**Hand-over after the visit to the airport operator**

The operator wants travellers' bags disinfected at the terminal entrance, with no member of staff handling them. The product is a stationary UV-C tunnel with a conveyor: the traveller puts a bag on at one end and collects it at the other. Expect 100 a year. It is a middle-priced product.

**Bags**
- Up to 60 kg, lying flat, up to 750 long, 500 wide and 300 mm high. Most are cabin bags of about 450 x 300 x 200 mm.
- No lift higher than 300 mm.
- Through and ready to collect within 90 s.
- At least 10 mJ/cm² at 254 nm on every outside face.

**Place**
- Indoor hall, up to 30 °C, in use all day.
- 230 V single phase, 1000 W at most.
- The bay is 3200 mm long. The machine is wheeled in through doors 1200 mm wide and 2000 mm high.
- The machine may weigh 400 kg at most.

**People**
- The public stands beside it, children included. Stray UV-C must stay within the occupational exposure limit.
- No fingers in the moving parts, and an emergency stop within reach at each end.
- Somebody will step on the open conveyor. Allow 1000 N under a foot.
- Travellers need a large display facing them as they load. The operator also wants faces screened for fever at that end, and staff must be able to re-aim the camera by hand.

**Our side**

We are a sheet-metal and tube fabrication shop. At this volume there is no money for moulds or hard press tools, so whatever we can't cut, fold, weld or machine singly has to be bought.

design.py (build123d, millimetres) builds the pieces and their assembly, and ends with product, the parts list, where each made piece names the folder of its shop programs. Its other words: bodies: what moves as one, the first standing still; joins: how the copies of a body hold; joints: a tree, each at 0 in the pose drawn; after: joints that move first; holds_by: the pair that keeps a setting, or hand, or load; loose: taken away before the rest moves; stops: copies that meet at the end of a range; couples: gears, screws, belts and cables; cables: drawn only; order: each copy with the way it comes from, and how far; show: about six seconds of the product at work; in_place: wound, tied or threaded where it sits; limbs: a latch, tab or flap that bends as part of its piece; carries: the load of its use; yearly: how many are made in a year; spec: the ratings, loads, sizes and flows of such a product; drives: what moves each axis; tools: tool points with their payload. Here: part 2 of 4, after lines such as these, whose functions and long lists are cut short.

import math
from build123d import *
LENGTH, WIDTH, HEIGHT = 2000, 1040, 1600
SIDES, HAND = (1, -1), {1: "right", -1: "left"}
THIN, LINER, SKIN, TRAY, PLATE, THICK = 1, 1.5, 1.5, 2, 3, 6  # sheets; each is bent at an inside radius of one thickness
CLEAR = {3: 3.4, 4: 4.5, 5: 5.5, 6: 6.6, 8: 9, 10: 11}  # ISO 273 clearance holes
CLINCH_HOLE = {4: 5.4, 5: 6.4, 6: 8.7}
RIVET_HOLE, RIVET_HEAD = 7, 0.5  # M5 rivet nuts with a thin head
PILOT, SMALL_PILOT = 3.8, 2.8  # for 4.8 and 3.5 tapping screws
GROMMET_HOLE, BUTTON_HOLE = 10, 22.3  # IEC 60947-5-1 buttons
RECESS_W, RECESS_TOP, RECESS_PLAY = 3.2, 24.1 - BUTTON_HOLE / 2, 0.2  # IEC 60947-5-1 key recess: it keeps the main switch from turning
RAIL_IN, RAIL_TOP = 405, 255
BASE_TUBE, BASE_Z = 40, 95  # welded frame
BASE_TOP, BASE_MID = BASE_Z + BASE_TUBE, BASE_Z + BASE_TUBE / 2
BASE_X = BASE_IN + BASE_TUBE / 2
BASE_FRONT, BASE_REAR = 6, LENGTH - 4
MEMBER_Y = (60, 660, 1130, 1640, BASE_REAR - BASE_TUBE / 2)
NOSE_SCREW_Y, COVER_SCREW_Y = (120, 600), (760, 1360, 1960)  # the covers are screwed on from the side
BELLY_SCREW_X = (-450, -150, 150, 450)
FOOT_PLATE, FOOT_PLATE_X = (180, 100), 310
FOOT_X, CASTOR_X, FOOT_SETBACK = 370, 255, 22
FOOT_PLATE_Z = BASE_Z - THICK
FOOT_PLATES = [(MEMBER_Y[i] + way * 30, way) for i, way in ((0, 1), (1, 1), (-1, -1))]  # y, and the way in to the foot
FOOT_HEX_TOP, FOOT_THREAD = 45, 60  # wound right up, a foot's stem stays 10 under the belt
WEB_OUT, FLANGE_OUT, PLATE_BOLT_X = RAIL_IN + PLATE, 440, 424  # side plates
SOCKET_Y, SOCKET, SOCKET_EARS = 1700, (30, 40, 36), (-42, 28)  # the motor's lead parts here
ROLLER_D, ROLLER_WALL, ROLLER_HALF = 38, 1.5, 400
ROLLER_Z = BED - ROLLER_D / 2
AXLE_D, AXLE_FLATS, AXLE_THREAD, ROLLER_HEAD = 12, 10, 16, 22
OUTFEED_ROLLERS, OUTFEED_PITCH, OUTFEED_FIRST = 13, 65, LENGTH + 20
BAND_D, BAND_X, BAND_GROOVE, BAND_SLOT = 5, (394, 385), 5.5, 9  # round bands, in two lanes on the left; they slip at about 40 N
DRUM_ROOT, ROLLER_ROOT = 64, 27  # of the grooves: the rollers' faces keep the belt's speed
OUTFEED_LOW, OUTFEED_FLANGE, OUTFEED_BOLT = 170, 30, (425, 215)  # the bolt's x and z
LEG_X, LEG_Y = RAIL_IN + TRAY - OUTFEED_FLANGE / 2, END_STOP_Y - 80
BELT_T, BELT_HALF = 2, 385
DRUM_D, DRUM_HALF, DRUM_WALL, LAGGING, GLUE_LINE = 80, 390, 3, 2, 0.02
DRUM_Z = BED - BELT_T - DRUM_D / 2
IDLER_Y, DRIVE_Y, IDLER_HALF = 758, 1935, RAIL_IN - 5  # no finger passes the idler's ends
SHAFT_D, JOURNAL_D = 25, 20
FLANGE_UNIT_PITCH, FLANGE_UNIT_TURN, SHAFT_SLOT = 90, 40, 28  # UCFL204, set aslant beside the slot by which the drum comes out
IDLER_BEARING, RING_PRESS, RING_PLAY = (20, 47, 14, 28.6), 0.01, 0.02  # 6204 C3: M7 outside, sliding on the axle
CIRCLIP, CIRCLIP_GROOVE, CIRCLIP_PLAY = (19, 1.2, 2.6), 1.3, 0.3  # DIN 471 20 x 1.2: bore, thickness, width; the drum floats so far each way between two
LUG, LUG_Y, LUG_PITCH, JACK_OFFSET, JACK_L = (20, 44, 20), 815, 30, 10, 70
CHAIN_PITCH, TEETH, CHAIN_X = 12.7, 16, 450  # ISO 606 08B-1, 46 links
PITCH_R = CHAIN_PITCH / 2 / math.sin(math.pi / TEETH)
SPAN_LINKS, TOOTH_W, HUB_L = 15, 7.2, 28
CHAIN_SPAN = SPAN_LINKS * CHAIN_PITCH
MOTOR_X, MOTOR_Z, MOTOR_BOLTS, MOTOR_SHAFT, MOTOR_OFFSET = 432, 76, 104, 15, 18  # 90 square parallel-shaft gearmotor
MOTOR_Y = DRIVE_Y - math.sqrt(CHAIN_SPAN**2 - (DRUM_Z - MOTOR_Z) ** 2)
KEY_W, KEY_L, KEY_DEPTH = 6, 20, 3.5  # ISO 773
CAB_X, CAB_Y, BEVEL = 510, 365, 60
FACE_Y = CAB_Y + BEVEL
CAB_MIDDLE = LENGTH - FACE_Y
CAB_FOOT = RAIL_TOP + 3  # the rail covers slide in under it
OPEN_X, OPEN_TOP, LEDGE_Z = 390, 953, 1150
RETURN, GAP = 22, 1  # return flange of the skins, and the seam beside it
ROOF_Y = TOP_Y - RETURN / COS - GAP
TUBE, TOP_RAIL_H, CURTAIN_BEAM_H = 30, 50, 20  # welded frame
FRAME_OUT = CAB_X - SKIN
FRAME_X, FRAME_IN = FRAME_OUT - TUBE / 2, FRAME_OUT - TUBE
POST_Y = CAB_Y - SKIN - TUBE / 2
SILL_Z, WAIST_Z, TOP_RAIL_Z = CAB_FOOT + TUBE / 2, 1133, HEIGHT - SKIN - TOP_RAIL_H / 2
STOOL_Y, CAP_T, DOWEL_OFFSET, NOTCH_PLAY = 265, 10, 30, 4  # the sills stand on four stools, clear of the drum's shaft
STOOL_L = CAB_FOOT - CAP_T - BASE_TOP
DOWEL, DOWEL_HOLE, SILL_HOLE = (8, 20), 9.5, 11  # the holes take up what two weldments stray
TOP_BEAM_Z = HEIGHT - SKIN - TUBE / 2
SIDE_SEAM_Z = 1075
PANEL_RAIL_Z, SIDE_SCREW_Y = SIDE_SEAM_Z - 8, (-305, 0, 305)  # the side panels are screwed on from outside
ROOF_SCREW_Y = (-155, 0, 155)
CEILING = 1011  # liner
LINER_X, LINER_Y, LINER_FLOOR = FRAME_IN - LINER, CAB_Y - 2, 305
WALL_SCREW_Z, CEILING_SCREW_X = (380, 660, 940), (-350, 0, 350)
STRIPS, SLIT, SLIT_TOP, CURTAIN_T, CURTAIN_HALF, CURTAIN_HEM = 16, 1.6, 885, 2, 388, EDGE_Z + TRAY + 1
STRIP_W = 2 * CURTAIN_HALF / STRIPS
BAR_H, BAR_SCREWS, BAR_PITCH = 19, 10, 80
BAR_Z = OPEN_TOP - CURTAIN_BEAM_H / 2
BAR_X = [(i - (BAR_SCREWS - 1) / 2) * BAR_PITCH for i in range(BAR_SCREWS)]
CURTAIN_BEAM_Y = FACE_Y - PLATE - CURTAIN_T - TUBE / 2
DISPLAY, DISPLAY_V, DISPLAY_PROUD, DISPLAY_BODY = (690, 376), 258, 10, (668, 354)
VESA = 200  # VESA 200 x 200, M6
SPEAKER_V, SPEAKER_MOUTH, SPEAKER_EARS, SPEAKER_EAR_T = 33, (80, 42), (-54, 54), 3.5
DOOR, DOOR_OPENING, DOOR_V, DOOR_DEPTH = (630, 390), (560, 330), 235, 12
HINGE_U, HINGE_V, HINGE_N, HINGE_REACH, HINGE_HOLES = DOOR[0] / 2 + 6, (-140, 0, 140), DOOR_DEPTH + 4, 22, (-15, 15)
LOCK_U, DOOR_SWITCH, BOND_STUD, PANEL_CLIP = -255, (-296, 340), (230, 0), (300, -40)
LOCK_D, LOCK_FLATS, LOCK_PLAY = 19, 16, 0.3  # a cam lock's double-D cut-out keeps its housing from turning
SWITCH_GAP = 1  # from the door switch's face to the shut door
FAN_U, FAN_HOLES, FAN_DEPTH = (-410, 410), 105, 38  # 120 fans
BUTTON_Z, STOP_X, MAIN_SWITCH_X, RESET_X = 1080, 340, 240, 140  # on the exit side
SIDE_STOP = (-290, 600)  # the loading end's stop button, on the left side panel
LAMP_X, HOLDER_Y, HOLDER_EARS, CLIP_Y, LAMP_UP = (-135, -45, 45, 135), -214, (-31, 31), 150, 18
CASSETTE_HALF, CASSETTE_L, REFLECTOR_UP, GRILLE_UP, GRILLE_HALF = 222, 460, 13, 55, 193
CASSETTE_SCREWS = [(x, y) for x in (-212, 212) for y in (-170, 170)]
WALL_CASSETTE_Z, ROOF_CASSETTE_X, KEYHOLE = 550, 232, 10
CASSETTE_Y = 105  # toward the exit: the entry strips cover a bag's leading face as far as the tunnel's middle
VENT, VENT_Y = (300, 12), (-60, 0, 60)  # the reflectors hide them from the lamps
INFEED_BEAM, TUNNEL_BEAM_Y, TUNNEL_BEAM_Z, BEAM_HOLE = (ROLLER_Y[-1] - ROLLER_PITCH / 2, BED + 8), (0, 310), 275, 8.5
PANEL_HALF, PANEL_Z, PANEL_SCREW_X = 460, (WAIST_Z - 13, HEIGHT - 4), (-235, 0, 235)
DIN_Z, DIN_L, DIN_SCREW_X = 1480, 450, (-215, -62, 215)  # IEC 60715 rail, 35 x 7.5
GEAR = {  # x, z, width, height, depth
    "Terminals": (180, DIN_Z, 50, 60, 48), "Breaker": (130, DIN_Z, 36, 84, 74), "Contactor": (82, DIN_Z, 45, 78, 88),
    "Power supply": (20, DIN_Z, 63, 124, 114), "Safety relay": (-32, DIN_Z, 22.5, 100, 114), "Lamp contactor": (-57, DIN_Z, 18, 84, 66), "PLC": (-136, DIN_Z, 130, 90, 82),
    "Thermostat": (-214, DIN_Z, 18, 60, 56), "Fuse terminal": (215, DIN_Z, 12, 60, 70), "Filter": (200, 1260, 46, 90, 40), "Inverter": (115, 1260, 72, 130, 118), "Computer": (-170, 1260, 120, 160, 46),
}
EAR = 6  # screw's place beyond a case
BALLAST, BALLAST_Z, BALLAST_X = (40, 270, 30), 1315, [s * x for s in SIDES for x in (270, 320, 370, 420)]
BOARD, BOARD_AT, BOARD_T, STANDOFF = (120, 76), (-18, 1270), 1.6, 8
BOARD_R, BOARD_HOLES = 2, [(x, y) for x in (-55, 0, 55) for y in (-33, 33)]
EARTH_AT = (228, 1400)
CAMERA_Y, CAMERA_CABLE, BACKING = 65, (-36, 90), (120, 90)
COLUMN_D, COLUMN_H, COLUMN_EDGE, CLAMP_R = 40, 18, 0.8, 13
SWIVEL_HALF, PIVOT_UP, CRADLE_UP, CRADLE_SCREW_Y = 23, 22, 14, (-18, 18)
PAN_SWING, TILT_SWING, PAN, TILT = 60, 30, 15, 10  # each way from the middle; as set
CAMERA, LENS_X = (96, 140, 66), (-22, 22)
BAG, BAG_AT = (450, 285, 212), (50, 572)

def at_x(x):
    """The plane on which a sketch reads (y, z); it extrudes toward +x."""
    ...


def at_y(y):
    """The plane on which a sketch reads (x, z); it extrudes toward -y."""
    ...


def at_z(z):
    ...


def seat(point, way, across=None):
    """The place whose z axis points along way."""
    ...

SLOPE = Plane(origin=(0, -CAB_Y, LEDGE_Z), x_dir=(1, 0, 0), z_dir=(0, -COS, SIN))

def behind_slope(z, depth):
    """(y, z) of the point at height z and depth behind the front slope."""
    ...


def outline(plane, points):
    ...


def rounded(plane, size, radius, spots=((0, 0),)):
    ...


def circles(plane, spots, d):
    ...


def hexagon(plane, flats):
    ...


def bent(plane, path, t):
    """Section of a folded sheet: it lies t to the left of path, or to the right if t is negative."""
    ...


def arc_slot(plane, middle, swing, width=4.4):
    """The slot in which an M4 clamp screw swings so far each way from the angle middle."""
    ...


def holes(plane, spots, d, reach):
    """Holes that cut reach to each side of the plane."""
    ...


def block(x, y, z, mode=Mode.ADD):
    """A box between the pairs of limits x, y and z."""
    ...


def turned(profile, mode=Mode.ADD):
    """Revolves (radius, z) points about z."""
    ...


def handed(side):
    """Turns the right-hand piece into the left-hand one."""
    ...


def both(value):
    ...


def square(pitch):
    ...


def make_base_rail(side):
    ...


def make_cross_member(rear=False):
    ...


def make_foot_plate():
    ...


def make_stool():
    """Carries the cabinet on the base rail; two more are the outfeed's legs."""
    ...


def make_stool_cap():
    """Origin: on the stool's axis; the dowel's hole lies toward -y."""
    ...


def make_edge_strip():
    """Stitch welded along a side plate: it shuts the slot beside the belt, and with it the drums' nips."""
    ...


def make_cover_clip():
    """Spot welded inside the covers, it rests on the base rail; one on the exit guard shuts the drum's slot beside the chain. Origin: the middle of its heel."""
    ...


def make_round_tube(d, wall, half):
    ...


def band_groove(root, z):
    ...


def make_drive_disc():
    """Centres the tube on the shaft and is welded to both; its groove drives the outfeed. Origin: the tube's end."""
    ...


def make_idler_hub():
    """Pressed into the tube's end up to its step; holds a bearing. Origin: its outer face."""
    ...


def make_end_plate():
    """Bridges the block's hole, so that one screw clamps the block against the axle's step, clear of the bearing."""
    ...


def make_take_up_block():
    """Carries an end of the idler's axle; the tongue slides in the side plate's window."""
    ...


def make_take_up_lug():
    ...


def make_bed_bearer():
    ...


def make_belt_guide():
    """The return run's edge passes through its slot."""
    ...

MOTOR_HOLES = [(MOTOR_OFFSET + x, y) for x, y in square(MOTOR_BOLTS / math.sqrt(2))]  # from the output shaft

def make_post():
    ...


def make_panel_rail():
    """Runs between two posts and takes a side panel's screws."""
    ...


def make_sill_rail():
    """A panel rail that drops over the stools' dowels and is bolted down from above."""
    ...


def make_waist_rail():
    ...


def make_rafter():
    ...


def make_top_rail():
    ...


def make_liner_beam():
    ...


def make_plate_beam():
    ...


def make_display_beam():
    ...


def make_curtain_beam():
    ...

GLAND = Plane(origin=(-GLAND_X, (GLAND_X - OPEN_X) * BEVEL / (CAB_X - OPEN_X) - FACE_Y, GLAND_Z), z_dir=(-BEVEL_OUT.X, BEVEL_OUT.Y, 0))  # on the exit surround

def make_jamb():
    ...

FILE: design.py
def make_lock_cam():
    with BuildPart() as cam:
        with BuildSketch():
            with Locations((-16, 0)):
                SlotOverall(52, 20)
            Rectangle(8.4, 8.4, mode=Mode.SUBTRACT)
        extrude(amount=-PLATE)
    return cam.part


def make_roof():
    low = HEIGHT - RETURN
    with BuildPart() as roof:
        extrude(bent(at_y(0), [(-CAB_X, low), (-CAB_X, HEIGHT), (CAB_X, HEIGHT), (CAB_X, low)], -SKIN), amount=ROOF_Y, both=True)
        top = at_z(HEIGHT)
        holes(top, [(x, y) for x in both(FRAME_X) for y in ROOF_SCREW_Y] + [(0, CAMERA_Y)], CLEAR[5], SKIN)
        holes(top, [(0, CAMERA_Y + CLAMP_R)], CLEAR[4], SKIN)
        holes(top, [CAMERA_CABLE], GROMMET_HOLE, SKIN)
    return roof.part


SIDE_EDGE = CAB_Y - RETURN - GAP
SIDE_SCREWS = [(y, z) for z in (SILL_Z, PANEL_RAIL_Z) for y in SIDE_SCREW_Y]


def make_side_cheek():
    """The side above the seam; it is welded to the frame."""
    half = [(-SIDE_EDGE, SIDE_SEAM_Z + GAP / 2), (-SIDE_EDGE, LEDGE_Z - 4), behind_slope(HEIGHT - RETURN - GAP, RETURN + GAP)]
    with BuildPart() as cheek:
        extrude(outline(Plane.YZ, half + [(-y, z) for y, z in half[::-1]]), amount=SKIN)
    return cheek.part


def make_side_panel(side):
    """The side under the seam; it comes off for the lamps' and beams' leads and for the sill's bolts."""
    with BuildPart() as panel:
        block((0, SKIN), both(SIDE_EDGE), (CAB_FOOT, SIDE_SEAM_Z - GAP / 2))
        holes(Plane.YZ, SIDE_SCREWS, CLEAR[5], SKIN)
        if side < 0:
            holes(Plane.YZ, [SIDE_STOP], BUTTON_HOLE, SKIN)
        handed(side)
    return panel.part


# ================================================================ tunnel
def make_liner_wall(side):
    wall = at_x(LINER_X)
    with BuildPart() as liner:
        extrude(bent(at_y(0), [(RAIL_IN + 5, CAB_FOOT), (OPEN_X, CAB_FOOT), (OPEN_X, LINER_FLOOR), (LINER_X, LINER_FLOOR), (LINER_X, CEILING - 0.5)], -LINER), amount=LINER_Y - LINER - 0.6, both=True)
        holes(wall, [(y, z) for y in both(POST_Y) for z in WALL_SCREW_Z], CLEAR[5], LINER)
        holes(wall, [(CASSETTE_Y + y, WALL_CASSETTE_Z + x) for x, y in CASSETTE_SCREWS], CLINCH_HOLE[4], LINER)
        holes(wall, [(CASSETTE_Y + HOLDER_Y, WALL_CASSETTE_Z + x) for x in LAMP_X], GROMMET_HOLE, LINER)
        extrude(rounded(wall, VENT[::-1], 5, [(CASSETTE_Y + y, WALL_CASSETTE_Z) for y in VENT_Y]), amount=LINER, mode=Mode.SUBTRACT)
        holes(at_x(OPEN_X), [(y, TUNNEL_BEAM_Z) for y in TUNNEL_BEAM_Y], BEAM_HOLE, LINER)
        handed(side)
    return liner.part


def make_liner_roof():
    top, sheet = CEILING + LINER, at_z(CEILING)
    with BuildPart() as liner:
        extrude(bent(at_x(0), [(-LINER_Y, OPEN_TOP), (-LINER_Y, top), (LINER_Y, top), (LINER_Y, OPEN_TOP)], -LINER), amount=LINER_X - 0.5, both=True)
        holes(sheet, [(x, y) for x in CEILING_SCREW_X for y in both(POST_Y)], CLEAR[5], LINER)
        holes(sheet, [(middle + x, CASSETTE_Y + y) for middle in both(ROOF_CASSETTE_X) for x, y in CASSETTE_SCREWS], CLINCH_HOLE[4], LINER)
        holes(sheet, [(middle + x, CASSETTE_Y + HOLDER_Y) for middle in both(ROOF_CASSETTE_X) for x in LAMP_X], GROMMET_HOLE, LINER)
        extrude(rounded(sheet, VENT, 5, [(x, CASSETTE_Y + y) for x in both(ROOF_CASSETTE_X) for y in VENT_Y]), amount=LINER, mode=Mode.SUBTRACT)
    return liner.part


def make_reflector():
    half = [(GRILLE_HALF - 3 - (REFLECTOR_UP - LINER), REFLECTOR_UP), (GRILLE_HALF - 3, LINER), (CASSETTE_HALF, LINER)]
    face = at_z(REFLECTOR_UP)
    with BuildPart() as reflector:
        extrude(bent(at_y(0), [(-x, z) for x, z in half[::-1]] + half, -LINER), amount=CASSETTE_L / 2, both=True)
        holes(Plane.XY, CASSETTE_SCREWS, CLEAR[4], LINER)
        holes(face, [(x + ear, HOLDER_Y) for x in LAMP_X for ear in HOLDER_EARS] + [(x, CLIP_Y) for x in LAMP_X], 2.6, LINER)
        holes(face, [(x, HOLDER_Y) for x in LAMP_X], GROMMET_HOLE, LINER)
    return reflector.part


def make_lamp_guard():
    """A grille whose bars run the way the bag does. It slides off its loosened screws, which go on holding the reflector."""
    half = [(GRILLE_HALF, GRILLE_UP - PLATE), (GRILLE_HALF, LINER), (CASSETTE_HALF, LINER)]
    with BuildPart() as guard:
        extrude(bent(at_y(0), [(-x, z) for x, z in half[::-1]] + half, PLATE), amount=CASSETTE_L / 2, both=True)
        with BuildSketch(at_z(GRILLE_UP)):
            with GridLocations(46, 146, 8, 3):
                RectangleRounded(41, 126, 3)
        extrude(amount=-PLATE, mode=Mode.SUBTRACT)
        with BuildSketch(at_z(LINER)):
            with Locations(*CASSETTE_SCREWS):
                SlotCenterPoint((0, KEYHOLE / 2), (0, KEYHOLE), CLEAR[4])
                with Locations((0, KEYHOLE)):
                    Circle(4.25)
        extrude(amount=PLATE, mode=Mode.SUBTRACT)
    return guard.part


def make_curtain(slits=STRIPS - 1, half=CURTAIN_HALF):
    """One sheet, slit into strips. Origin: the middle of its screw row."""
    hem = CURTAIN_HEM - BAR_Z
    with BuildPart() as curtain:
        with BuildSketch():
            with Locations((0, hem)):
                Rectangle(2 * half, BAR_H / 2 - hem, align=(Align.CENTER, Align.MIN))
            with Locations((0, hem)):
                with GridLocations(STRIP_W, 0, slits, 1):
                    SlotOverall(2 * (SLIT_TOP - CURTAIN_HEM), SLIT, rotation=90, mode=Mode.SUBTRACT)
        extrude(amount=CURTAIN_T)
        holes(Plane.XY, [(x, 0) for x in BAR_X], CLEAR[5], CURTAIN_T)
    return curtain.part


def make_inner_curtain():
    """Its strips cover the outer curtain's slits, and its edges brush the jambs."""
    return make_curtain(STRIPS, OPEN_X)


def make_clamp_bar():
    with BuildPart() as bar:
        extrude(rounded(Plane.XY, (2 * CURTAIN_HALF, BAR_H), 2), amount=PLATE)
        holes(Plane.XY, [(x, 0) for x in BAR_X], CLEAR[5], PLATE)
    return bar.part


# ================================================================ electrics
def ears(x, z, height):
    return [(x, z + way * (height / 2 + EAR)) for way in SIDES]


SCREWED = ("Filter", "Inverter", "Computer")
GEAR_SCREWS = [spot for name in SCREWED for spot in ears(*GEAR[name][:2], GEAR[name][3])] + [spot for x in BALLAST_X for spot in ears(x, BALLAST_Z, BALLAST[1])]
PANEL_SCREWS = [(x, z) for z in (WAIST_Z, TOP_BEAM_Z) for x in PANEL_SCREW_X]
STANDOFFS = [(BOARD_AT[0] + x, BOARD_AT[1] + z) for x, z in BOARD_HOLES]


def make_electrical_plate():
    with BuildPart() as plate:
        extrude(bent(at_z(PANEL_Z[0]), [(-PANEL_HALF, 18), (-PANEL_HALF, 0), (PANEL_HALF, 0), (PANEL_HALF, 18)], TRAY), amount=PANEL_Z[1] - PANEL_Z[0])
        holes(Plane.XZ, PANEL_SCREWS, CLEAR[5], TRAY)
        holes(Plane.XZ, GEAR_SCREWS + [(x, DIN_Z) for x in DIN_SCREW_X], SMALL_PILOT, TRAY)
        holes(Plane.XZ, [EARTH_AT], CLINCH_HOLE[5], TRAY)
        holes(Plane.XZ, STANDOFFS, 4.2, TRAY)
    return plate.part


def make_interface_board():
    with BuildPart() as board:
        extrude(rounded(Plane.XY, BOARD, BOARD_R), amount=BOARD_T)
        holes(Plane.XY, BOARD_HOLES, 3.2, BOARD_T)
    return board.part


# ================================================================ camera mount
def make_camera_column():
    with BuildPart() as column:
        Cylinder(COLUMN_D / 2, COLUMN_H, align=(Align.CENTER, Align.CENTER, Align.MIN))
        chamfer(column.edges().filter_by(GeomType.CIRCLE), COLUMN_EDGE)
        holes(Plane.XY, [(0, 0)], 5, COLUMN_H)
        holes(Plane.XY, [(0, CLAMP_R)], 4, COLUMN_H)
    return column.part


def make_camera_backing():
    """Spreads a knock on the camera over the roof's sheet."""
    with BuildPart() as backing:
        extrude(rounded(Plane.XY, BACKING, 8), amount=-PLATE)
        holes(Plane.XY, [(0, 0)], CLEAR[5], PLATE)
        holes(Plane.XY, [(0, CLAMP_R)], CLEAR[4], PLATE)
        corner = (CAMERA_CABLE[0] - 18, CAMERA_CABLE[1] - CAMERA_Y + 18)  # cut away round the cable's grommet
        extrude(rounded(Plane.XY, (60, 60), 8, [corner]), amount=-PLATE, mode=Mode.SUBTRACT)
    return backing.part


def make_camera_swivel():
    """Pans on the column; the cradle tilts on its cheeks."""
    top = PIVOT_UP + 6
    with BuildPart() as swivel:
        extrude(bent(at_y(20), [(-SWIVEL_HALF, top), (-SWIVEL_HALF, 0), (SWIVEL_HALF, 0), (SWIVEL_HALF, top)], PLATE), amount=32)
        for y, z in ((20, 1), (-12, -1)):
            extrude(outline(at_x(0), [(y, top), (z * 5, top), (y, top - 13)]), amount=SWIVEL_HALF, both=True, mode=Mode.SUBTRACT)
        holes(Plane.XY, [(0, 0)], 5.3, PLATE)
        extrude(arc_slot(Plane.XY, 90, PAN_SWING), amount=PLATE, mode=Mode.SUBTRACT)
        holes(Plane.YZ, [(0, PIVOT_UP), (0, PIVOT_UP - CLAMP_R)], 4.2, SWIVEL_HALF)
    return swivel.part


def make_camera_cradle():
    """Origin: the tilt axis."""
    out, low = SWIVEL_HALF + TRAY, -CLAMP_R - 6
    with BuildPart() as cradle:
        extrude(bent(at_y(0), [(-out, low), (-out, CRADLE_UP), (out, CRADLE_UP), (out, low)], -TRAY), amount=28, both=True)
        for way in SIDES:
            extrude(outline(at_x(0), [(way * 28, 2), (way * 28, low), (way * 8, low), (way * 14, low + 5)]), amount=out, both=True, mode=Mode.SUBTRACT)
        holes(Plane.YZ, [(0, 0)], 4.3, out)
        extrude(arc_slot(Plane.YZ, 270, TILT_SWING), amount=out, both=True, mode=Mode.SUBTRACT)
        holes(at_z(CRADLE_UP), [(0, y) for y in CRADLE_SCREW_Y], CLEAR[4], TRAY)
    return cradle.part


# ================================================================ standard parts
HEX = {4: (7, 2.8, 3.2), 5: (8, 3.5, 4.7), 6: (10, 4, 5.2), 8: (13, 5.3, 6.8), 10: (16, 6.4, 8.4), 12: (18, 7.5, 10.8), 16: (24, 10, 14.8)}  # flats, head, nut
WAVE, TOOTHED, DISC_SPRING = 0.5, 0.8, 0.45  # washers and disc springs as fitted
BUTTON_HEAD = {4: (7.6, 2.2, 2.5), 5: (9.5, 2.75, 3), 6: (10.5, 3.3, 4)}  # across, high, key


def shank(d, length):
    return [(0, -length), (d / 2 - 0.5, -length), (d / 2, 0.5 - length), (d / 2, 0)]


def make_button_screw(d, length):
    across, high, key = BUTTON_HEAD[d]
    with BuildPart() as screw:
        turned(shank(d, length) + [(across / 2, 0), (across / 2, 0.15 * high), (0.38 * across, 0.7 * high), (0.22 * across, high), (0, high)])
        extrude(hexagon(at_z(high), key), amount=-0.6 * high, mode=Mode.SUBTRACT)
    return screw.part


def make_cap_screw(d, length):
    across = 1.5 * d + 1
    with BuildPart() as screw:
        turned(shank(d, length) + [(across / 2, 0), (across / 2, 0.9 * d), (across / 2 - 0.1 * d, d), (0, d)])
        extrude(hexagon(at_z(d), min(d - 1, 6)), amount=-0.55 * d, mode=Mode.SUBTRACT)
    return screw.part


def make_countersunk_screw(length):
    with BuildPart() as screw:
        turned(shank(5, length)[:3] + [(2.5, -3.1), (5.6, 0), (0, 0)])
        extrude(hexagon(Plane.XY, 3), amount=-2, mode=Mode.SUBTRACT)
    return screw.part


def make_pan_screw(d, length, across, high):
    with BuildPart() as screw:
        turned(shank(d, length) + [(across / 2, 0), (across / 2, high / 2), (across / 3, high), (0, high)])
        block(both(d / 2), both(0.35), (high / 2, high), Mode.SUBTRACT)
        block(both(0.35), both(d / 2), (high / 2, high), Mode.SUBTRACT)
    return screw.part


def make_tapping_screw(d, length):
    across, high = {3.5: (6.6, 2.9), 4.8: (9.1, 4)}[d]
    with BuildPart() as screw:
        add(make_pan_screw(d, length, across, high))
        turned([(0.5, -length), (d, -length), (d, 0.8 * d - length), (d / 2, 0.8 * d - length)], Mode.SUBTRACT)
    return screw.part


def make_hex_bolt(d, length):
    with BuildPart() as bolt:
        turned(shank(d, length) + [(0, 0)])
        extrude(hexagon(Plane.XY, HEX[d][0]), amount=HEX[d][1])
    return bolt.part


def make_set_screw(d, length):
    with BuildPart() as screw:
        turned(shank(d, length) + [(0, 0)])
        extrude(hexagon(Plane.XY, d / 2), amount=-0.4 * length, mode=Mode.SUBTRACT)
    return screw.part


def make_nut(d, flats=None, high=None):
    with BuildPart() as nut:
        extrude(hexagon(Plane.XY, flats or HEX[d][0]), amount=high or HEX[d][2])
        holes(Plane.XY, [(0, 0)], d, 20)
    return nut.part


def make_locking_nut(d):
    (flats, _, high), collar = HEX[d], {4: 1.8, 10: 3, 12: 3.6}[d]
    with BuildPart() as nut:
        add(make_nut(d))
        turned([(d / 2, high), (0.47 * flats, high), (0.4 * flats, high + collar), (d / 2, high + collar)])
    return nut.part


def make_dowel():
    d, length = DOWEL
    with BuildPart() as dowel:
        Cylinder(d / 2, length, align=(Align.CENTER, Align.CENTER, Align.MIN))
        chamfer(dowel.edges().filter_by(GeomType.CIRCLE), d / 10)
    return dowel.part


def make_circlip():
    bore, thick, width = CIRCLIP
    eyes = [(x, bore / 2 + 2) for x in both(2.5)]
    with BuildPart() as clip:
        with BuildSketch():
            Circle(bore / 2 + width)
            with Locations(*eyes):
                Circle(2)
                Circle(1, mode=Mode.SUBTRACT)
            Circle(bore / 2, mode=Mode.SUBTRACT)
            Rectangle(1.5, bore, align=(Align.CENTER, Align.MIN), mode=Mode.SUBTRACT)
        extrude(amount=thick)
    return clip.part


def make_rivet_nut():
    with BuildPart() as nut:
        turned([(2.5, RIVET_HEAD), (4, RIVET_HEAD), (4, 0), (RIVET_HOLE / 2, 0), (RIVET_HOLE / 2, -11), (2.5, -11)])
    return nut.part


CLIP_EYE = (12, 5.5)  # beside and above a cable clip's screw


def make_cable_clip():
    with BuildPart() as clip:
        block(both(6), (-6, CLIP_EYE[0]), (0, 1.2))
        extrude(circles(Plane.YZ, [CLIP_EYE], 11), amount=6, both=True)
        holes(Plane.YZ, [CLIP_EYE], 8.2, 6)
        holes(Plane.XY, [(0, 0)], CLEAR[5], 1.2)
    return clip.part


def make_ring(bore, outside, high):
    with BuildPart() as ring:
        turned([(bore / 2, 0), (outside / 2, 0), (outside / 2, high), (bore / 2, high)])
    return ring.part


def make_race(bore, outside, width):
    """One ring of a ball bearing."""
    with BuildPart() as race:
        Cylinder(outside / 2, width, align=(Align.CENTER, Align.CENTER, Align.MIN))
        Hole(bore / 2)
        chamfer(race.edges().filter_by(GeomType.CIRCLE), 0.3)
    return race.part


def make_clinch_nut(d):
    neck, (body, high) = CLINCH_HOLE[d] / 2, {4: (3.95, 2), 5: (4.35, 2), 6: (5.5, 4)}[d]
    with BuildPart() as nut:
        turned([(d / 2, -0.9), (neck, -0.9), (neck, 0), (body, 0), (body, high), (d / 2, high)])
    return nut.part


STUD_BASE, STUD_TOP, LUG_T = 1.5, 11.5, 1
LUG_END = (0, 20, STUD_BASE + 2.5)  # where an earth wire leaves its lug


def make_wire_clip():
    with BuildPart() as clip:
        block(both(8), both(6), (0, 1.2))
        extrude(circles(Plane.XZ, [(0, LUG_END[2])], 6.4), amount=6, both=True)
        holes(Plane.XZ, [(0, LUG_END[2])], 3.1, 6)
    return clip.part


def make_earth_stud():
    with BuildPart() as stud:
        turned([(0, 0), (12.5, 0), (12.5, STUD_BASE), (2.5, STUD_BASE), (2.5, STUD_TOP - 0.5), (2, STUD_TOP), (0, STUD_TOP)])
    return stud.part


def make_grommet(sheet, bore):
    hole = GROMMET_HOLE / 2
    with BuildPart() as grommet:
        turned([(bore / 2, 1.5), (hole + 1.5, 1.5), (hole + 1.5, 0), (hole, 0), (hole, -sheet), (hole + 0.6, -sheet), (hole - 0.5, -sheet - 1.5), (bore / 2, -sheet - 1.5)])
    return grommet.part


def make_key():
    with BuildPart() as key:
        with BuildSketch(at_x(JOURNAL_D / 2 - KEY_DEPTH)):
            SlotOverall(KEY_L, KEY_W, rotation=90)
        extrude(amount=KEY_W)
    return key.part


def make_ring_lug():
    with BuildPart() as lug:
        turned([(2.65, 0), (5, 0), (5, LUG_T), (2.65, LUG_T)])
        block(both(2.5), (4, 12), (0, LUG_T))
        block(both(2.5), (11, 20), (0, 5))
    return lug.part


# ================================================================ bought units
def make_levelling_foot(d=16, pad=60, hex_top=FOOT_HEX_TOP, thread=FOOT_THREAD):
    with BuildPart() as foot:
        turned([(0, 0), (pad / 2, 0), (pad / 2, 6), (0.75 * d, 16), (d / 2, 16), (d / 2, hex_top + thread), (0, hex_top + thread)])
        extrude(hexagon(at_z(hex_top), d + 3), amount=-10)
    return foot.part


LEG_FOOT = (8, 40, 26, 50)  # thread, pad, top of the hexagon, length of thread


def make_roller_tube(grooves=()):
    """A conveyor roller's tube with its two bearing heads; the outfeed's have round-band grooves in one."""
    with BuildPart() as tube:
        add(make_round_tube(ROLLER_D, (ROLLER_D - AXLE_D) / 2 - 0.05, ROLLER_HALF))
        chamfer(tube.edges().filter_by(GeomType.CIRCLE).group_by(SortBy.RADIUS)[-1], 0.5)
        Cylinder(ROLLER_D / 2 - ROLLER_WALL, 2 * (ROLLER_HALF - ROLLER_HEAD), mode=Mode.SUBTRACT)
        for z in grooves:
            band_groove(ROLLER_ROOT, z)
    return tube.part


def make_roller_axle():
    with BuildPart() as axle:
        Cylinder(AXLE_D / 2, 2 * RAIL_IN)
        for way in SIDES:
            holes(at_z(way * RAIL_IN), [(0, 0)], 6, AXLE_THREAD)
            for flat in SIDES:
                block((flat * AXLE_FLATS / 2, flat * AXLE_D), both(AXLE_D), (way * ROLLER_HALF, way * RAIL_IN), Mode.SUBTRACT)
    return axle.part


def make_band(first_root, span):
    """A round band from a groove of that root to a roller's. Origin: the first groove's middle; x points to the second."""
    first, second = (first_root + BAND_D) / 2, (ROLLER_ROOT + BAND_D) / 2
    lean = math.asin((first - second) / span)
    a, b = ((x + r * math.sin(lean), r * math.cos(lean)) for x, r in ((0, first), (span, second)))
    with BuildPart() as band:
        with BuildLine() as loop:
            Line(a, b)
            ThreePointArc(b, (span + second, 0), (b[0], -b[1]))
            Line((b[0], -b[1]), (a[0], -a[1]))
            ThreePointArc((a[0], -a[1]), (-first, 0), a)
        with BuildSketch(Plane(origin=a, z_dir=Vector(b) - Vector(a))):
            Circle(BAND_D / 2)
        sweep(path=loop.wire())
    return band.part


CASTOR_AXLE = (0, 20, -55)  # from the stem's shoulder; the feet lift the wheels clear


def make_castor_fork():
    with BuildPart() as fork:
        turned([(0, 25), (6, 25), (6, 0), (11, 0), (11, -6), (24, -6), (24, -19), (0, -19)])
        for x in (-18, 15):
            extrude(outline(at_x(x), [(-15, -18), (15, -18), (30, -56), (26, -63), (12, -63)]), amount=3)
        extrude(circles(at_x(0), [CASTOR_AXLE[1:]], 8), amount=20, both=True)
    return fork.part


def make_castor_wheel():
    with BuildPart() as wheel:
        turned([(4.05, -14.8), (10, -14.8), (10, -13), (29, -13), (31.5, -10), (31.5, 10), (29, 13), (10, 13), (10, 14.8), (4.05, 14.8)])
    return wheel.part


def make_flange_housing():
    with BuildPart() as housing:
        with BuildSketch():
            Circle(30)
            with Locations(*[(x, 0) for x in both(FLANGE_UNIT_PITCH / 2)]):
                Circle(11.5)
            Polygon((49.7, 10.5), (12.3, 27.3), (-12.3, 27.3), (-49.7, 10.5), (-49.7, -10.5), (-12.3, -27.3), (12.3, -27.3), (49.7, -10.5), align=None)
        extrude(amount=11)
        turned([(0, 11), (30, 11), (28, 25), (0, 25)])
        holes(Plane.XY, [(0, 0)], 29.7, 25)
        holes(Plane.XY, [(x, 0) for x in both(FLANGE_UNIT_PITCH / 2)], 12, 11)
    return housing.part


def make_flange_insert():
    with BuildPart() as insert:
        turned([(JOURNAL_D / 2, 2.6), (JOURNAL_D / 2 + 0.6, 2), (14.8, 2), (14.8, 33), (JOURNAL_D / 2, 33)])
        holes(at_x(14.8), [(0, 29)], 5, 8)
    return insert.part


def make_sprocket(bore, key_w, key_top):
    with BuildPart() as sprocket:
        with BuildSketch():
            Circle(PITCH_R + 2.4)
            with PolarLocations(PITCH_R, TEETH):
                Circle(4.4, mode=Mode.SUBTRACT)
                Polygon((-2, -3.9), (4, -6), (4, 6), (-2, 3.9), align=None, mode=Mode.SUBTRACT)
        extrude(amount=TOOTH_W)
        turned([(0, TOOTH_W), (25, TOOTH_W), (25, HUB_L - 1), (24, HUB_L), (0, HUB_L)])
        holes(Plane.XY, [(0, 0)], bore, HUB_L)
        block((0, key_top + 0.3), both(key_w / 2), (0, HUB_L), Mode.SUBTRACT)
        holes(at_x(25), [(0, HUB_L / 2 + 2)], 6, 25 - key_top)
    return sprocket.part


def make_chain():
    """Origin: the motor sprocket's axis; x points to the drum's."""
    turn = [2 * math.pi * k / TEETH for k in range(TEETH // 2)]
    pins = [(k * CHAIN_PITCH, -PITCH_R) for k in range(SPAN_LINKS)] + [(CHAIN_SPAN + PITCH_R * math.sin(a), -PITCH_R * math.cos(a)) for a in turn]
    pins += [(CHAIN_SPAN - x, -y) for x, y in pins]
    links = [Location(((a[0] + b[0]) / 2, (a[1] + b[1]) / 2), math.degrees(math.atan2(b[1] - a[1], b[0] - a[0]))) for a, b in zip(pins, pins[1:] + pins[:1])]
    with BuildPart() as chain:
        for first, z, height in ((0, 3.9, 11.6), (1, 5.4, 11)):
            with BuildSketch(at_z(z), at_z(-z - 1.5)):
                with Locations(*links[first::2]):
                    SlotCenterToCenter(CHAIN_PITCH, height)
            extrude(amount=1.5)
        extrude(circles(Plane.XY, pins, 8.5), amount=3.9, both=True)
    return chain.part


def make_belt():
    """Origin: the idler's axis."""
    span = DRIVE_Y - IDLER_Y
    with BuildPart() as belt:
        with BuildSketch(Plane.YZ):
            with Locations((span / 2, 0)):
                SlotCenterToCenter(span, DRUM_D + 2 * BELT_T)
                SlotCenterToCenter(span, DRUM_D, mode=Mode.SUBTRACT)
        extrude(amount=BELT_HALF, both=True)
    return belt.part


def make_gearmotor_case():
    """Origin: its face, on the output shaft."""
    axis = [(MOTOR_OFFSET, 0)]
    with BuildPart() as case:
        extrude(rounded(Plane.XY, (90, 90), 7, axis), amount=-76)  # gearhead and motor flange
        extrude(circles(at_z(-76), axis, 80), amount=-109)  # stator
        extrude(circles(at_z(-185), axis, 90), amount=-50)  # fan cowl
        chamfer(case.edges().group_by(Axis.Z)[0], 7)
        with BuildSketch(at_z(-76)):
            with Locations(*axis), PolarLocations(42, 20):
                Rectangle(6, 3)
        extrude(amount=-109)
        block((MOTOR_OFFSET - 78, MOTOR_OFFSET - 36), both(26), (-150, -90))  # terminal box
        extrude(circles(at_z(-150), [(MOTOR_OFFSET - 60, 0)], 18), amount=-20)  # its gland
        extrude(circles(Plane.XY, [(0, 0)], 34), amount=3)
        holes(Plane.XY, [(0, 0)], MOTOR_SHAFT + 0.1, 30)
        holes(Plane.XY, MOTOR_HOLES, 6, 14)
    return case.part


def make_gearmotor_shaft():
    with BuildPart() as shaft:
        turned([(0, -29.9), (MOTOR_SHAFT / 2, -29.9), (MOTOR_SHAFT / 2, 37), (MOTOR_SHAFT / 2 - 1, 38), (0, 38)])
        block((5, 9.5), both(2.5), (12, 36))  # key 5 x 5
    return shaft.part


SOCKET_MOUTH, SOCKET_GLAND, MOTOR_PLUG_L = (20, 12), (18, 15), 35  # across, deep


def make_motor_socket():
    """A surface housing whose gland grips the motor's lead; the keyed plug goes in along -y, and its ring screws it fast."""
    width, length, height = SOCKET
    with BuildPart() as socket:
        block(both(width / 2), both(length / 2), (0, height))
        extrude(rounded(Plane.XY, (14, SOCKET_EARS[1] - SOCKET_EARS[0] + 14), 4, [(0, sum(SOCKET_EARS) / 2)]), amount=3)
        extrude(circles(at_y(-length / 2), [(0, height / 2)], SOCKET_GLAND[0]), amount=SOCKET_GLAND[1])
        holes(at_y(length / 2), [(0, height / 2)], SOCKET_MOUTH[0], SOCKET_MOUTH[1])
        holes(Plane.XY, [(0, y) for y in SOCKET_EARS], CLEAR[4], 3)
    return socket.part


def make_motor_plug():
    across, deep = SOCKET_MOUTH
    with BuildPart() as plug:
        turned([(0, -deep), (across / 2, -deep), (across / 2, 0), (11, 0), (11, MOTOR_PLUG_L - 8), (7, MOTOR_PLUG_L), (0, MOTOR_PLUG_L)])
    return plug.part


SENSOR_L, SENSOR_PLUG_L, SENSOR_GRIP = 38, 18, 6


def make_beam_sensor():
    with BuildPart() as sensor:
        turned([(0, 1.5), (5.5, 1.5), (5.5, 0), (4, 0), (4, -SENSOR_L), (0, -SENSOR_L)])
    return sensor.part


def make_sensor_plug():
    """Its ring nut screws on the sensor's tail. Origin: as the sensor's."""
    ring, end = SENSOR_GRIP - SENSOR_L, -SENSOR_L - SENSOR_PLUG_L
    with BuildPart() as plug:
        turned([(4, ring), (5, ring), (5, end + 8), (3, end), (0, end), (0, -SENSOR_L - 1), (4, -SENSOR_L - 1)])
    return plug.part

def make_door_switch():
    face = DOOR_DEPTH - SKIN - SWITCH_GAP
    with BuildPart() as switch:
        turned([(0, face), (7.5, face), (7.5, 0), (6, 0), (6, -36), (4, -42), (0, -42)])
    return switch.part


def make_lamp():
    """2G11 twin tube. Origin: the base's end face, between the pins."""
    with BuildPart() as lamp:
        extrude(rounded(at_y(0), (44, 23), 9), amount=-30)
        extrude(circles(at_y(30), [(-10.5, 0), (10.5, 0)], 17.5), amount=-381)
        block(both(4), (390, 402), both(4))
        extrude(circles(at_y(0), [(x, 0) for x in (-16.5, -5.5, 5.5, 16.5)], 2.4), amount=6.8)
    return lamp.part


def make_lamp_holder():
    with BuildPart() as holder:
        block(both(25), both(11), (0, 32))
        extrude(rounded(Plane.XY, (72, 12), 3), amount=3)
        holes(Plane.XY, [(x, 0) for x in HOLDER_EARS], 3.8, 3)
        holes(at_y(11), [(x, LAMP_UP) for x in (-16.5, -5.5, 5.5, 16.5)], 2.4, 8)
    return holder.part


def make_lamp_clip():
    with BuildPart() as clip:
        with BuildSketch(Plane.XZ):
            with Locations((0, LAMP_UP)):
                SlotCenterToCenter(21, 19.1)
                SlotCenterToCenter(21, 17.5, mode=Mode.SUBTRACT)
                with Locations((0, 3.5)):
                    Rectangle(44, 10, align=(Align.CENTER, Align.MIN), mode=Mode.SUBTRACT)
            Rectangle(12, LAMP_UP - 8.75, align=(Align.CENTER, Align.MIN))
            with Locations((0, 0.8)):
                Rectangle(10.4, LAMP_UP, align=(Align.CENTER, Align.MIN), mode=Mode.SUBTRACT)
        extrude(amount=5, both=True)
        holes(Plane.XY, [(0, 0)], 3.8, 1)
    return clip.part


SCREEN = (DISPLAY[0] - 30, DISPLAY[1] - 32)


def make_display():
    with BuildPart() as display:
        extrude(rounded(Plane.XY, DISPLAY, 9), amount=DISPLAY_PROUD)
        fillet(display.edges().group_by(Axis.Z)[-1], 2)
        extrude(rounded(Plane.XY, DISPLAY_BODY, 3), amount=-SKIN - TUBE)
        extrude(rounded(at_z(DISPLAY_PROUD), SCREEN, 1), amount=-3, mode=Mode.SUBTRACT)
        holes(at_z(-SKIN - TUBE), square(VESA), 6, 14)
    return display.part


def make_screen():
    with BuildPart() as screen:
        extrude(rounded(at_z(DISPLAY_PROUD - 3), SCREEN, 1), amount=2.8)
    return screen.part


def make_speaker():
    with BuildPart() as speaker:
        extrude(rounded(Plane.XY, (90, 50), 12), amount=20)
        extrude(rounded(Plane.XY, (122, 14), 5), amount=SPEAKER_EAR_T)
        extrude(rounded(Plane.XY, SPEAKER_MOUTH, 8), amount=4, mode=Mode.SUBTRACT)
        holes(Plane.XY, [(x, 0) for x in SPEAKER_EARS], CLEAR[4], SPEAKER_EAR_T)
    return speaker.part


def make_fan():
    with BuildPart() as fan:
        extrude(rounded(Plane.XY, (120, 120), 6), amount=FAN_DEPTH)
        holes(Plane.XY, [(0, 0)], 114, FAN_DEPTH)
        turned([(0, 3), (20, 3), (20, FAN_DEPTH), (0, FAN_DEPTH)])
        block(both(58), both(2), (FAN_DEPTH - 3, FAN_DEPTH))
        block(both(2), both(58), (FAN_DEPTH - 3, FAN_DEPTH))
        with PolarLocations(37, 7):
            with Locations((0, 0, FAN_DEPTH / 2)):
                Box(37, 22, 1.5, rotation=(35, 0, 0))
        holes(Plane.XY, square(FAN_HOLES), CLEAR[4], FAN_DEPTH)
    return fan.part


def make_button(kind):
    heads = {"stop": [(11, 14), (20, 14), (20, 20), (14, 26), (0, 27)], "reset": [(14, 8), (11, 8), (11, 10), (0, 10)], "main": [(22, 3), (22, 10), (0, 10)]}
    with BuildPart() as button:
        turned([(0, -16), (11, -16), (11, 0), (15, 0), (15, 3), *heads[kind]])
        if kind == "main":
            extrude(rounded(at_z(10), (10, 44), 4), amount=16)
            block(both(RECESS_W / 2 - RECESS_PLAY), (0, RECESS_TOP - RECESS_PLAY), (RECESS_PLAY - SKIN, 0))  # key
    return button.part


def make_contact_block(size):
    with BuildPart() as contacts:
        extrude(rounded(Plane.XY, size[:2], 3), amount=size[2])
        holes(Plane.XY, [(0, 0)], 22, 17)
    return contacts.part


CONTACTS, SLIM_CONTACTS, MAIN_CONTACTS = (32, 42, 44), (32, 42, 22), (46, 46, 50)


def make_hinge_leaf(fixed):
    """Origin: the pin's middle, level with the leaves' faces."""
    way, depth = (1, HINGE_N) if fixed else (-1, HINGE_N - DOOR_DEPTH)
    with BuildPart() as leaf:
        block((way * 5.2, way * 34), both(25), (-depth, 0))
        for y0, y1 in [(-25, -10.1), (10.1, 25)] if fixed else [(-10, 10)]:
            extrude(circles(at_y(y1), [(0, 0)], 8), amount=y1 - y0)
            block((0, way * 6), (y0, y1), (-4, 0))
        if fixed:
            holes(Plane.XZ, [(0, 0)], 4.1, 25)
        else:
            extrude(circles(Plane.XZ, [(0, 0)], 4), amount=25, both=True)
        with Locations(*[(way * HINGE_REACH, y) for y in HINGE_HOLES]):
            CounterSinkHole(CLEAR[5] / 2, 5.6, depth, counter_sink_angle=90)
    return leaf.part


LOCK_L = DOOR_DEPTH + SKIN + 1  # the cam passes 1 behind the rear panel, and the locked door can lift so far


def make_lock_housing():
    with BuildPart() as housing:
        turned([(7.55, 3), (11, 3), (12.5, 0), (LOCK_D / 2, 0), (LOCK_D / 2, 0.1 - LOCK_L), (6.05, 0.1 - LOCK_L), (6.05, 0), (7.55, 0)])
        for flat in SIDES:
            block((flat * LOCK_FLATS / 2, flat * LOCK_D), both(LOCK_D), (-LOCK_L, 0), Mode.SUBTRACT)
    return housing.part


def make_lock_spindle():
    with BuildPart() as spindle:
        turned([(0, 3), (7.5, 3), (7.5, 0), (6, 0), (6, -LOCK_L), (0, -LOCK_L)])
        block(both(4), both(4), (-LOCK_L - PLATE + 0.2, -LOCK_L))
        extrude(rounded(at_z(3), (44, 8), 3.5), amount=20)  # wing knob, by which the door is pulled open
        extrude(circles(at_z(3), [(0, 0)], 15), amount=20)
        block(both(4), both(0.8), (15, 23), Mode.SUBTRACT)  # key way
        holes(at_z(-LOCK_L - PLATE), [(0, 0)], 5, 10)
    return spindle.part


def make_din_rail():
    with BuildPart() as rail:
        half = [(13.5, 0), (13.5, 6.5), (17.5, 6.5), (17.5, 7.5), (12.5, 7.5), (12.5, 1)]
        extrude(outline(Plane.YZ, half + [(-y, z) for y, z in half[::-1]]), amount=DIN_L / 2, both=True)
        holes(Plane.XY, [(-x, 0) for x in DIN_SCREW_X], CLEAR[4], 1)
    return rail.part


TERMINAL_UP = 24  # wires enter the ends of each case this far above the plate


def make_rail_unit(name):
    """A case with stepped terminal shoulders that clips on the rail."""
    width, height, depth = GEAR[name][2:]
    half = [(17.5, 7.5), (17.5, 6.5), (17.1, 6.5), (17.5, 4.5), (height / 2, 4.5), (height / 2, 0.7 * depth), (height / 2 - 16, 0.7 * depth), (height / 2 - 16, depth)]
    poles = int(width // 9)
    with BuildPart() as unit:
        extrude(outline(Plane.YZ, half + [(-y, z) for y, z in half[::-1]]), amount=width / 2, both=True)
        holes(at_z(0.7 * depth), [((i - (poles - 1) / 2) * 9, y) for i in range(poles) for y in both(height / 2 - 8)], 5, 4)
        if name == "Breaker":
            block(both(12), (0, 7), (depth, depth + 10))
    return unit.part


def make_cased_unit(width, height, depth, fins=0):
    """A case on a foot with a screw hole at each end."""
    with BuildPart() as unit:
        extrude(rounded(Plane.XY, (width, height + 4 * EAR), 3), amount=1.5)
        extrude(rounded(Plane.XY, (width - 1, height), 3), amount=depth)
        holes(Plane.XY, ears(0, 0, height), CLEAR[4], 1.5)
        if fins:
            with Locations((0, 0, depth)):
                with GridLocations(8, 0, fins, 1):
                    Box(4, height - 20, 12, mode=Mode.SUBTRACT)
    return unit.part


def make_gland():
    with BuildPart() as gland:
        turned([(4.5, -9), (10, -9), (10, 0), (11, 0), (11, 18), (8, 24), (4.5, 24)])
        extrude(hexagon(Plane.XY, 24), amount=5)
        extrude(hexagon(at_z(9), 24), amount=8)
        holes(Plane.XY, [(0, 0)], 9, 24)
    return gland.part


def make_plug():
    with BuildPart() as plug:
        turned([(0, 0), (7, 0), (8, 20), (18, 32), (18, 55), (0, 55)])
        extrude(circles(at_z(55), [(-9.5, 0), (9.5, 0)], 4.8), amount=19)
    return plug.part


def make_camera_body():
    """Origin: the middle of its underside; it looks along -y."""
    width, length, height = CAMERA
    with BuildPart() as body:
        extrude(rounded(at_y(0), (width, height), 26, [(0, height / 2)]), amount=length / 2, both=True)
        fillet(body.edges().group_by(Axis.Y)[-1], 8)
        chamfer(body.edges().group_by(Axis.Y)[0], 2)
        extrude(rounded(at_y(-length / 2), (width - 12, height - 12), 20, [(0, height / 2)]), amount=-2, mode=Mode.SUBTRACT)
        holes(at_y(-length / 2), [(x, height / 2) for x in LENS_X], 26, 8)
        holes(Plane.XY, [(0, y) for y in CRADLE_SCREW_Y], 4, 9)
    return body.part


def make_camera_lens():
    with BuildPart() as lens:
        turned([(0, 0), (13, 0), (13, 7), (10, 7), (10, 4), (5, 5.5), (0, 6)])
    return lens.part


def make_camera_hood():
    width, length, height = CAMERA
    with BuildPart() as hood:
        extrude(rounded(at_y(length / 2 + 10), (width + 16, height + 10), 33, [(0, height / 2)]), amount=length + 38)
        extrude(rounded(at_y(length / 2 + 10), (width + 12, height + 6), 31, [(0, height / 2)]), amount=length + 38, mode=Mode.SUBTRACT)
        eave, nose = height - 16, -length / 2 - 28
        extrude(outline(Plane.YZ, [(nose, height + 2), (nose + 30, eave), (length, eave), (length, -10), (nose, -10)]), amount=width, both=True, mode=Mode.SUBTRACT)
        extrude(circles(at_z(height), [(0, -12), (0, 18)], 9), amount=8)  # its two screws
    return hood.part


def make_suitcase():
    with BuildPart() as case:
        Box(*BAG, align=(Align.CENTER, Align.CENTER, Align.MIN))
        fillet(case.edges().filter_by(Axis.Z), 45)
        fillet(case.edges().filter_by(Plane.XY), 32)
    return case.part


def make_suitcase_trim():
    """Zip band, handle, lock and four spinner wheels."""
    length, width, height = BAG
    with BuildPart() as trim:
        extrude(rounded(at_z(height / 2), (length + 4, width + 4), 47), amount=18, both=True)
        block((length / 2, length / 2 + 16), both(70), (height / 2 - 12, height / 2 + 12))
        block((105, 170), (-width / 2 - 5, -width / 2), (height / 2 - 60, height / 2 - 18))
        for y in both(width / 2 - 60):
            block((-length / 2 - 14, -length / 2), (y - 14, y + 14), (36, height - 36))
            for z in (50, height - 50):
                extrude(circles(at_y(y), [(-length / 2 - 36, z)], 50), amount=18, both=True)
        extrude(rounded(at_z(height / 2), (length, width), 45), amount=18, both=True, mode=Mode.SUBTRACT)
    return trim.part


# ================================================================ places
UP, DOWN, RIGHT, LEFT, BACK, FRONT = (0, 0, 1), (0, 0, -1), (1, 0, 0), (-1, 0, 0), (0, 1, 0), (0, -1, 0)
FLIP = Rot(180, 0, 0)


def sideways(s, x, y, z):
    """On side s, with z pointing outward and x along the bed."""
    return seat((s * x, y, z), (s, 0, 0), (0, s, 0))


def inward(s, x, y, z):
    return sideways(s, x, y, z) * FLIP


CAB = Pos(0, CAB_MIDDLE, 0)
ENDS = [CAB, CAB * Rot(0, 0, 180)]  # entry, exit
FRONT_SLOPE, REAR_SLOPE = (end * SLOPE.location for end in ENDS)
FEET = [(s, y + way * FOOT_SETBACK) for y, way in FOOT_PLATES[1:] for s in SIDES]  # the front pair stands behind the skirts, where a spanner reaches it
CASTORS = [Pos(s * CASTOR_X, y + way * FOOT_SETBACK, FOOT_PLATE_Z) for y, way in FOOT_PLATES[::2] for s in SIDES]
CHAIN_WAY = (0, (DRIVE_Y - MOTOR_Y) / CHAIN_SPAN, (DRUM_Z - MOTOR_Z) / CHAIN_SPAN)
DRIVE_AXIS, MOTOR_AXIS = (seat((0, y, z), LEFT, CHAIN_WAY) for y, z in ((DRIVE_Y, DRUM_Z), (MOTOR_Y, MOTOR_Z)))
IDLER_AXIS = sideways(1, 0, IDLER_Y, DRUM_Z)
MOTOR = seat((-MOTOR_X, MOTOR_Y, MOTOR_Z), LEFT, BACK)
SPROCKET = Pos(0, 0, CHAIN_X - TOOTH_W / 2)
JACK_X = WEB_OUT + JACK_OFFSET
FLANGE_UNITS = [sideways(s, WEB_OUT, DRIVE_Y, DRUM_Z) for s in SIDES]
COVER_SEATS = [(s, y) for s in SIDES for y in NOSE_SCREW_Y + COVER_SCREW_Y]  # each has a clip and a screw
CABLE_CLIPS = [seat((x, MEMBER_Y[3], BASE_Z), DOWN, LEFT) for x in BELLY_SCREW_X[1:3]]
MOTOR_SOCKET = Pos(BASE_X, SOCKET_Y, BASE_TOP)
MOTOR_PLUG = MOTOR_SOCKET * seat((0, SOCKET[1] / 2, SOCKET[2] / 2), BACK)
CORNERS = [(s, way) for way in (-1, 1) for s in SIDES]  # entry right, entry left, exit right, exit left
STOOLS = [CAB * seat((s * FRAME_X, way * STOOL_Y, BASE_TOP), UP, (way, 0, 0)) for s, way in CORNERS]
LEGS = [Pos(s * LEG_X, LEG_Y, OUTFEED_LOW) * FLIP for s in SIDES]
BAND_WAY = Vector(0, OUTFEED_FIRST - DRIVE_Y, ROLLER_Z - DRUM_Z)
CORD_GLAND = ENDS[1] * GLAND.location
CASSETTES = [CAB * seat((s * LINER_X, CASSETTE_Y, WALL_CASSETTE_Z), (-s, 0, 0), (0, 0, s)) for s in SIDES] + [CAB * seat((s * ROOF_CASSETTE_X, CASSETTE_Y, CEILING), DOWN, LEFT) for s in SIDES]
LAMPS = [cassette * Pos(x, 0, REFLECTOR_UP) for cassette in CASSETTES for x in LAMP_X]
CURTAINS = [seat((0, CAB_MIDDLE + way * CURTAIN_BEAM_Y + face * TUBE / 2, BAR_Z), (0, face, 0), (-face, 0, 0)) for way in (-1, 1) for face in (-1, 1)]
BEAMS = [inward(s, RAIL_IN, *INFEED_BEAM) for s in SIDES] + [inward(s, OPEN_X, CAB_MIDDLE + y, TUNNEL_BEAM_Z) for s in SIDES for y in TUNNEL_BEAM_Y]
BUTTONS = [CAB * seat((x, FACE_Y, BUTTON_Z), BACK, LEFT) for x in (STOP_X, RESET_X, MAIN_SWITCH_X)]
SIDE_BUTTON = CAB * sideways(-1, CAB_X, *SIDE_STOP)
BEHIND_SKIN = Pos(0, 0, -SKIN) * FLIP
SERVICE_DOOR = REAR_SLOPE * Pos(0, DOOR_V)
HINGES = [SERVICE_DOOR * Pos(HINGE_U, v, HINGE_N) for v in HINGE_V]
LOCK = SERVICE_DOOR * Pos(LOCK_U, 0, DOOR_DEPTH)
BONDS = {  # the earth studs; each lug points along its y
    "Service door-1": SERVICE_DOOR * Pos(*BOND_STUD, DOOR_DEPTH) * BEHIND_SKIN,
    "Roof-1": CAB * seat((162, 100, HEIGHT - SKIN), DOWN, LEFT),
    **{f"Side panel {HAND[s]}-1": CAB * seat((s * FRAME_OUT, 130, 900), (-s, 0, 0), (0, s, 0)) for s in SIDES},
    "Liner beam-2": CAB * seat((-100, POST_Y, CEILING + LINER + TUBE), UP, LEFT),
    "Base rail right-1": CAB * seat((BASE_X, 305, BASE_TOP), UP, BACK),
}
LINER_BONDS = {
    "Liner roof-1": CAB * seat((190, 260, CEILING + LINER), UP, LEFT),
    **{f"Liner wall {HAND[s]}-1": CAB * sideways(s, FRAME_IN, 200, 950) for s in SIDES},
}
EARTHED = BONDS | LINER_BONDS
WIRE_CLIPS = [BONDS["Service door-1"] * Pos(0, 32), SERVICE_DOOR * Pos(*PANEL_CLIP) * BEHIND_SKIN]
FANS = [REAR_SLOPE * Pos(u, DOOR_V) for u in FAN_U]
SPEAKER = FRONT_SLOPE * Pos(0, SPEAKER_V) * BEHIND_SKIN * Pos(0, 0, THICK)
COLUMN = CAB * Pos(0, CAMERA_Y, HEIGHT)
SWIVEL = COLUMN * Pos(0, 0, COLUMN_H) * Rot(0, 0, PAN)
CRADLE = SWIVEL * Pos(0, 0, PIVOT_UP) * Rot(TILT, 0, 0)
CAMERA_HEAD = CRADLE * Pos(0, 0, CRADLE_UP)


def on_plate(x, z, up=0):
    return CAB * seat((x, TRAY + up, z), BACK, LEFT)


if __name__ == "__main__":
    foot_plate, cross_member, drive_disc, idler_hub = make_foot_plate(), make_cross_member(), make_drive_disc(), make_idler_hub()
    foot, castor_fork, castor_wheel = make_levelling_foot(), make_castor_fork(), make_castor_wheel()
    roller_tube, outfeed_roller, roller_axle, roller_band = make_roller_tube(), make_roller_tube(BAND_X), make_roller_axle(), make_band(ROLLER_ROOT, OUTFEED_PITCH)
    idler_outer, idler_inner = make_race(IDLER_BEARING[3] + 0.1, *IDLER_BEARING[1:3]), make_race(IDLER_BEARING[0], IDLER_BEARING[3], IDLER_BEARING[2])
    stool, stool_cap, dowel, leg_foot, edge_strip, sensor_plug = make_stool(), make_stool_cap(), make_dowel(), make_levelling_foot(*LEG_FOOT), make_edge_strip(), make_sensor_plug()
    take_up_block, take_up_lug, bearer, guide = make_take_up_block(), make_take_up_lug(), make_bed_bearer(), make_belt_guide()
    flange_housing, flange_insert, circlip = make_flange_housing(), make_flange_insert(), make_circlip()
    post, sill_rail, panel_rail, waist_rail, rafter, top_rail = make_post(), make_sill_rail(), make_panel_rail(), make_waist_rail(), make_rafter(), make_top_rail()
    liner_beam, plate_beam, display_beam, curtain_beam = make_liner_beam(), make_plate_beam(), make_display_beam(), make_curtain_beam()
    jamb, side_cheek, reflector, lamp_guard, curtain, clamp_bar = make_jamb(), make_side_cheek(), make_reflector(), make_lamp_guard(), make_curtain(), make_clamp_bar()
    lamp, lamp_holder, lamp_clip, grommet, ballast = make_lamp(), make_lamp_holder(), make_lamp_clip(), make_grommet(LINER, 5), make_cased_unit(*BALLAST)
    sensor, fan, lens, stop_button, contacts, lug = make_beam_sensor(), make_fan(), make_camera_lens(), make_button("stop"), make_contact_block(CONTACTS), make_ring_lug()
    fixed_leaf, moving_leaf = make_hinge_leaf(True), make_hinge_leaf(False)
    m4x8, m4x10, m4x12 = (make_button_screw(4, length) for length in (8, 10, 12))
    m5x8, m5x10, m5x12, m5x20, m6x12, m6x16 = (make_button_screw(*size) for size in ((5, 8), (5, 10), (5, 12), (5, 20), (6, 12), (6, 16)))
    cap_m6x10, cap_m6x12, cap_m8x16, cap_m8x20 = (make_cap_screw(*size) for size in ((6, 10), (6, 12), (8, 16), (8, 20)))
    hex_m6x12, hex_m10x30, jack = (make_hex_bolt(*size) for size in ((6, 12), (10, 30), (8, JACK_L)))
    small_tapping, tapping, long_tapping = (make_tapping_screw(*size) for size in ((3.5, 9.5), (4.8, 9.5), (4.8, 13)))
    nut, locking_nut = {d: make_nut(d) for d in (5, 8, 16)}, {d: make_locking_nut(d) for d in (4, 10, 12)}
    cover_clip, rivet_nut, cable_clip, earth_stud, inner_curtain = make_cover_clip(), make_rivet_nut(), make_cable_clip(), make_earth_stud(), make_inner_curtain()
    long_sunk, short_sunk, m3x6, m4x45 = make_countersunk_screw(20), make_countersunk_screw(10), make_pan_screw(3, 6, 5.6, 2.4), make_pan_screw(4, 45, 8, 3.1)
    set_m5, set_m6, clinch_m4, clinch_m5, clinch_m6 = make_set_screw(5, 5), make_set_screw(6, 12), *map(make_clinch_nut, (4, 5, 6))
    washer_m8, toothed_washer, wave_m4, disc_spring = make_ring(8.4, 16, 1.6), make_ring(5.3, 10, TOOTHED), make_ring(4.3, 9, WAVE), make_ring(4.2, 8, DISC_SPRING)
    end_plate, wire_clip, washer_m6, standoff, sensor_nut = make_end_plate(), make_wire_clip(), make_ring(6.4, 12, 1.6), make_ring(3, 4.2, TRAY + STANDOFF), make_nut(8, 13, 4)

    assembly = Compound(children=[
        Pos(BASE_X, (BASE_FRONT + BASE_REAR) / 2, BASE_MID) * make_base_rail(1),  # Base rail right
        Pos(-BASE_X, (BASE_FRONT + BASE_REAR) / 2, BASE_MID) * make_base_rail(-1),  # Base rail left
        *[Pos(0, y, BASE_MID) * cross_member for y in MEMBER_Y[:-1]],  # Cross member
        Pos(0, MEMBER_Y[-1], BASE_MID) * make_cross_member(rear=True),  # Rear member
        *[seat((s * FOOT_PLATE_X, y, FOOT_PLATE_Z + THICK / 2), (0, 0, s * way), (s, 0, 0)) * foot_plate for y, way in FOOT_PLATES for s in SIDES],  # Foot plate
        *[place * Pos(0, 0, STOOL_L / 2) * stool for place in STOOLS + LEGS],  # Stool
        *[place * Pos(0, 0, STOOL_L) * stool_cap for place in STOOLS + LEGS],  # Stool cap
        *[place * Pos(0, -DOWEL_OFFSET, STOOL_L) * dowel for place in STOOLS[::3]],  # Dowel
        *[Pos(s * FOOT_X, y, 0) * foot for s, y in FEET],  # Levelling foot
        *[Pos(s * FOOT_X, y, FOOT_PLATE_Z) * FLIP * nut[16] for s, y in FEET],  # Foot nut
        *[place * castor_fork for place in CASTORS],  # Castor fork
        *[place * seat(CASTOR_AXLE, RIGHT) * castor_wheel for place in CASTORS],  # Castor wheel
        *[place * Pos(0, 0, THICK) * locking_nut[12] for place in CASTORS],  # Castor nut
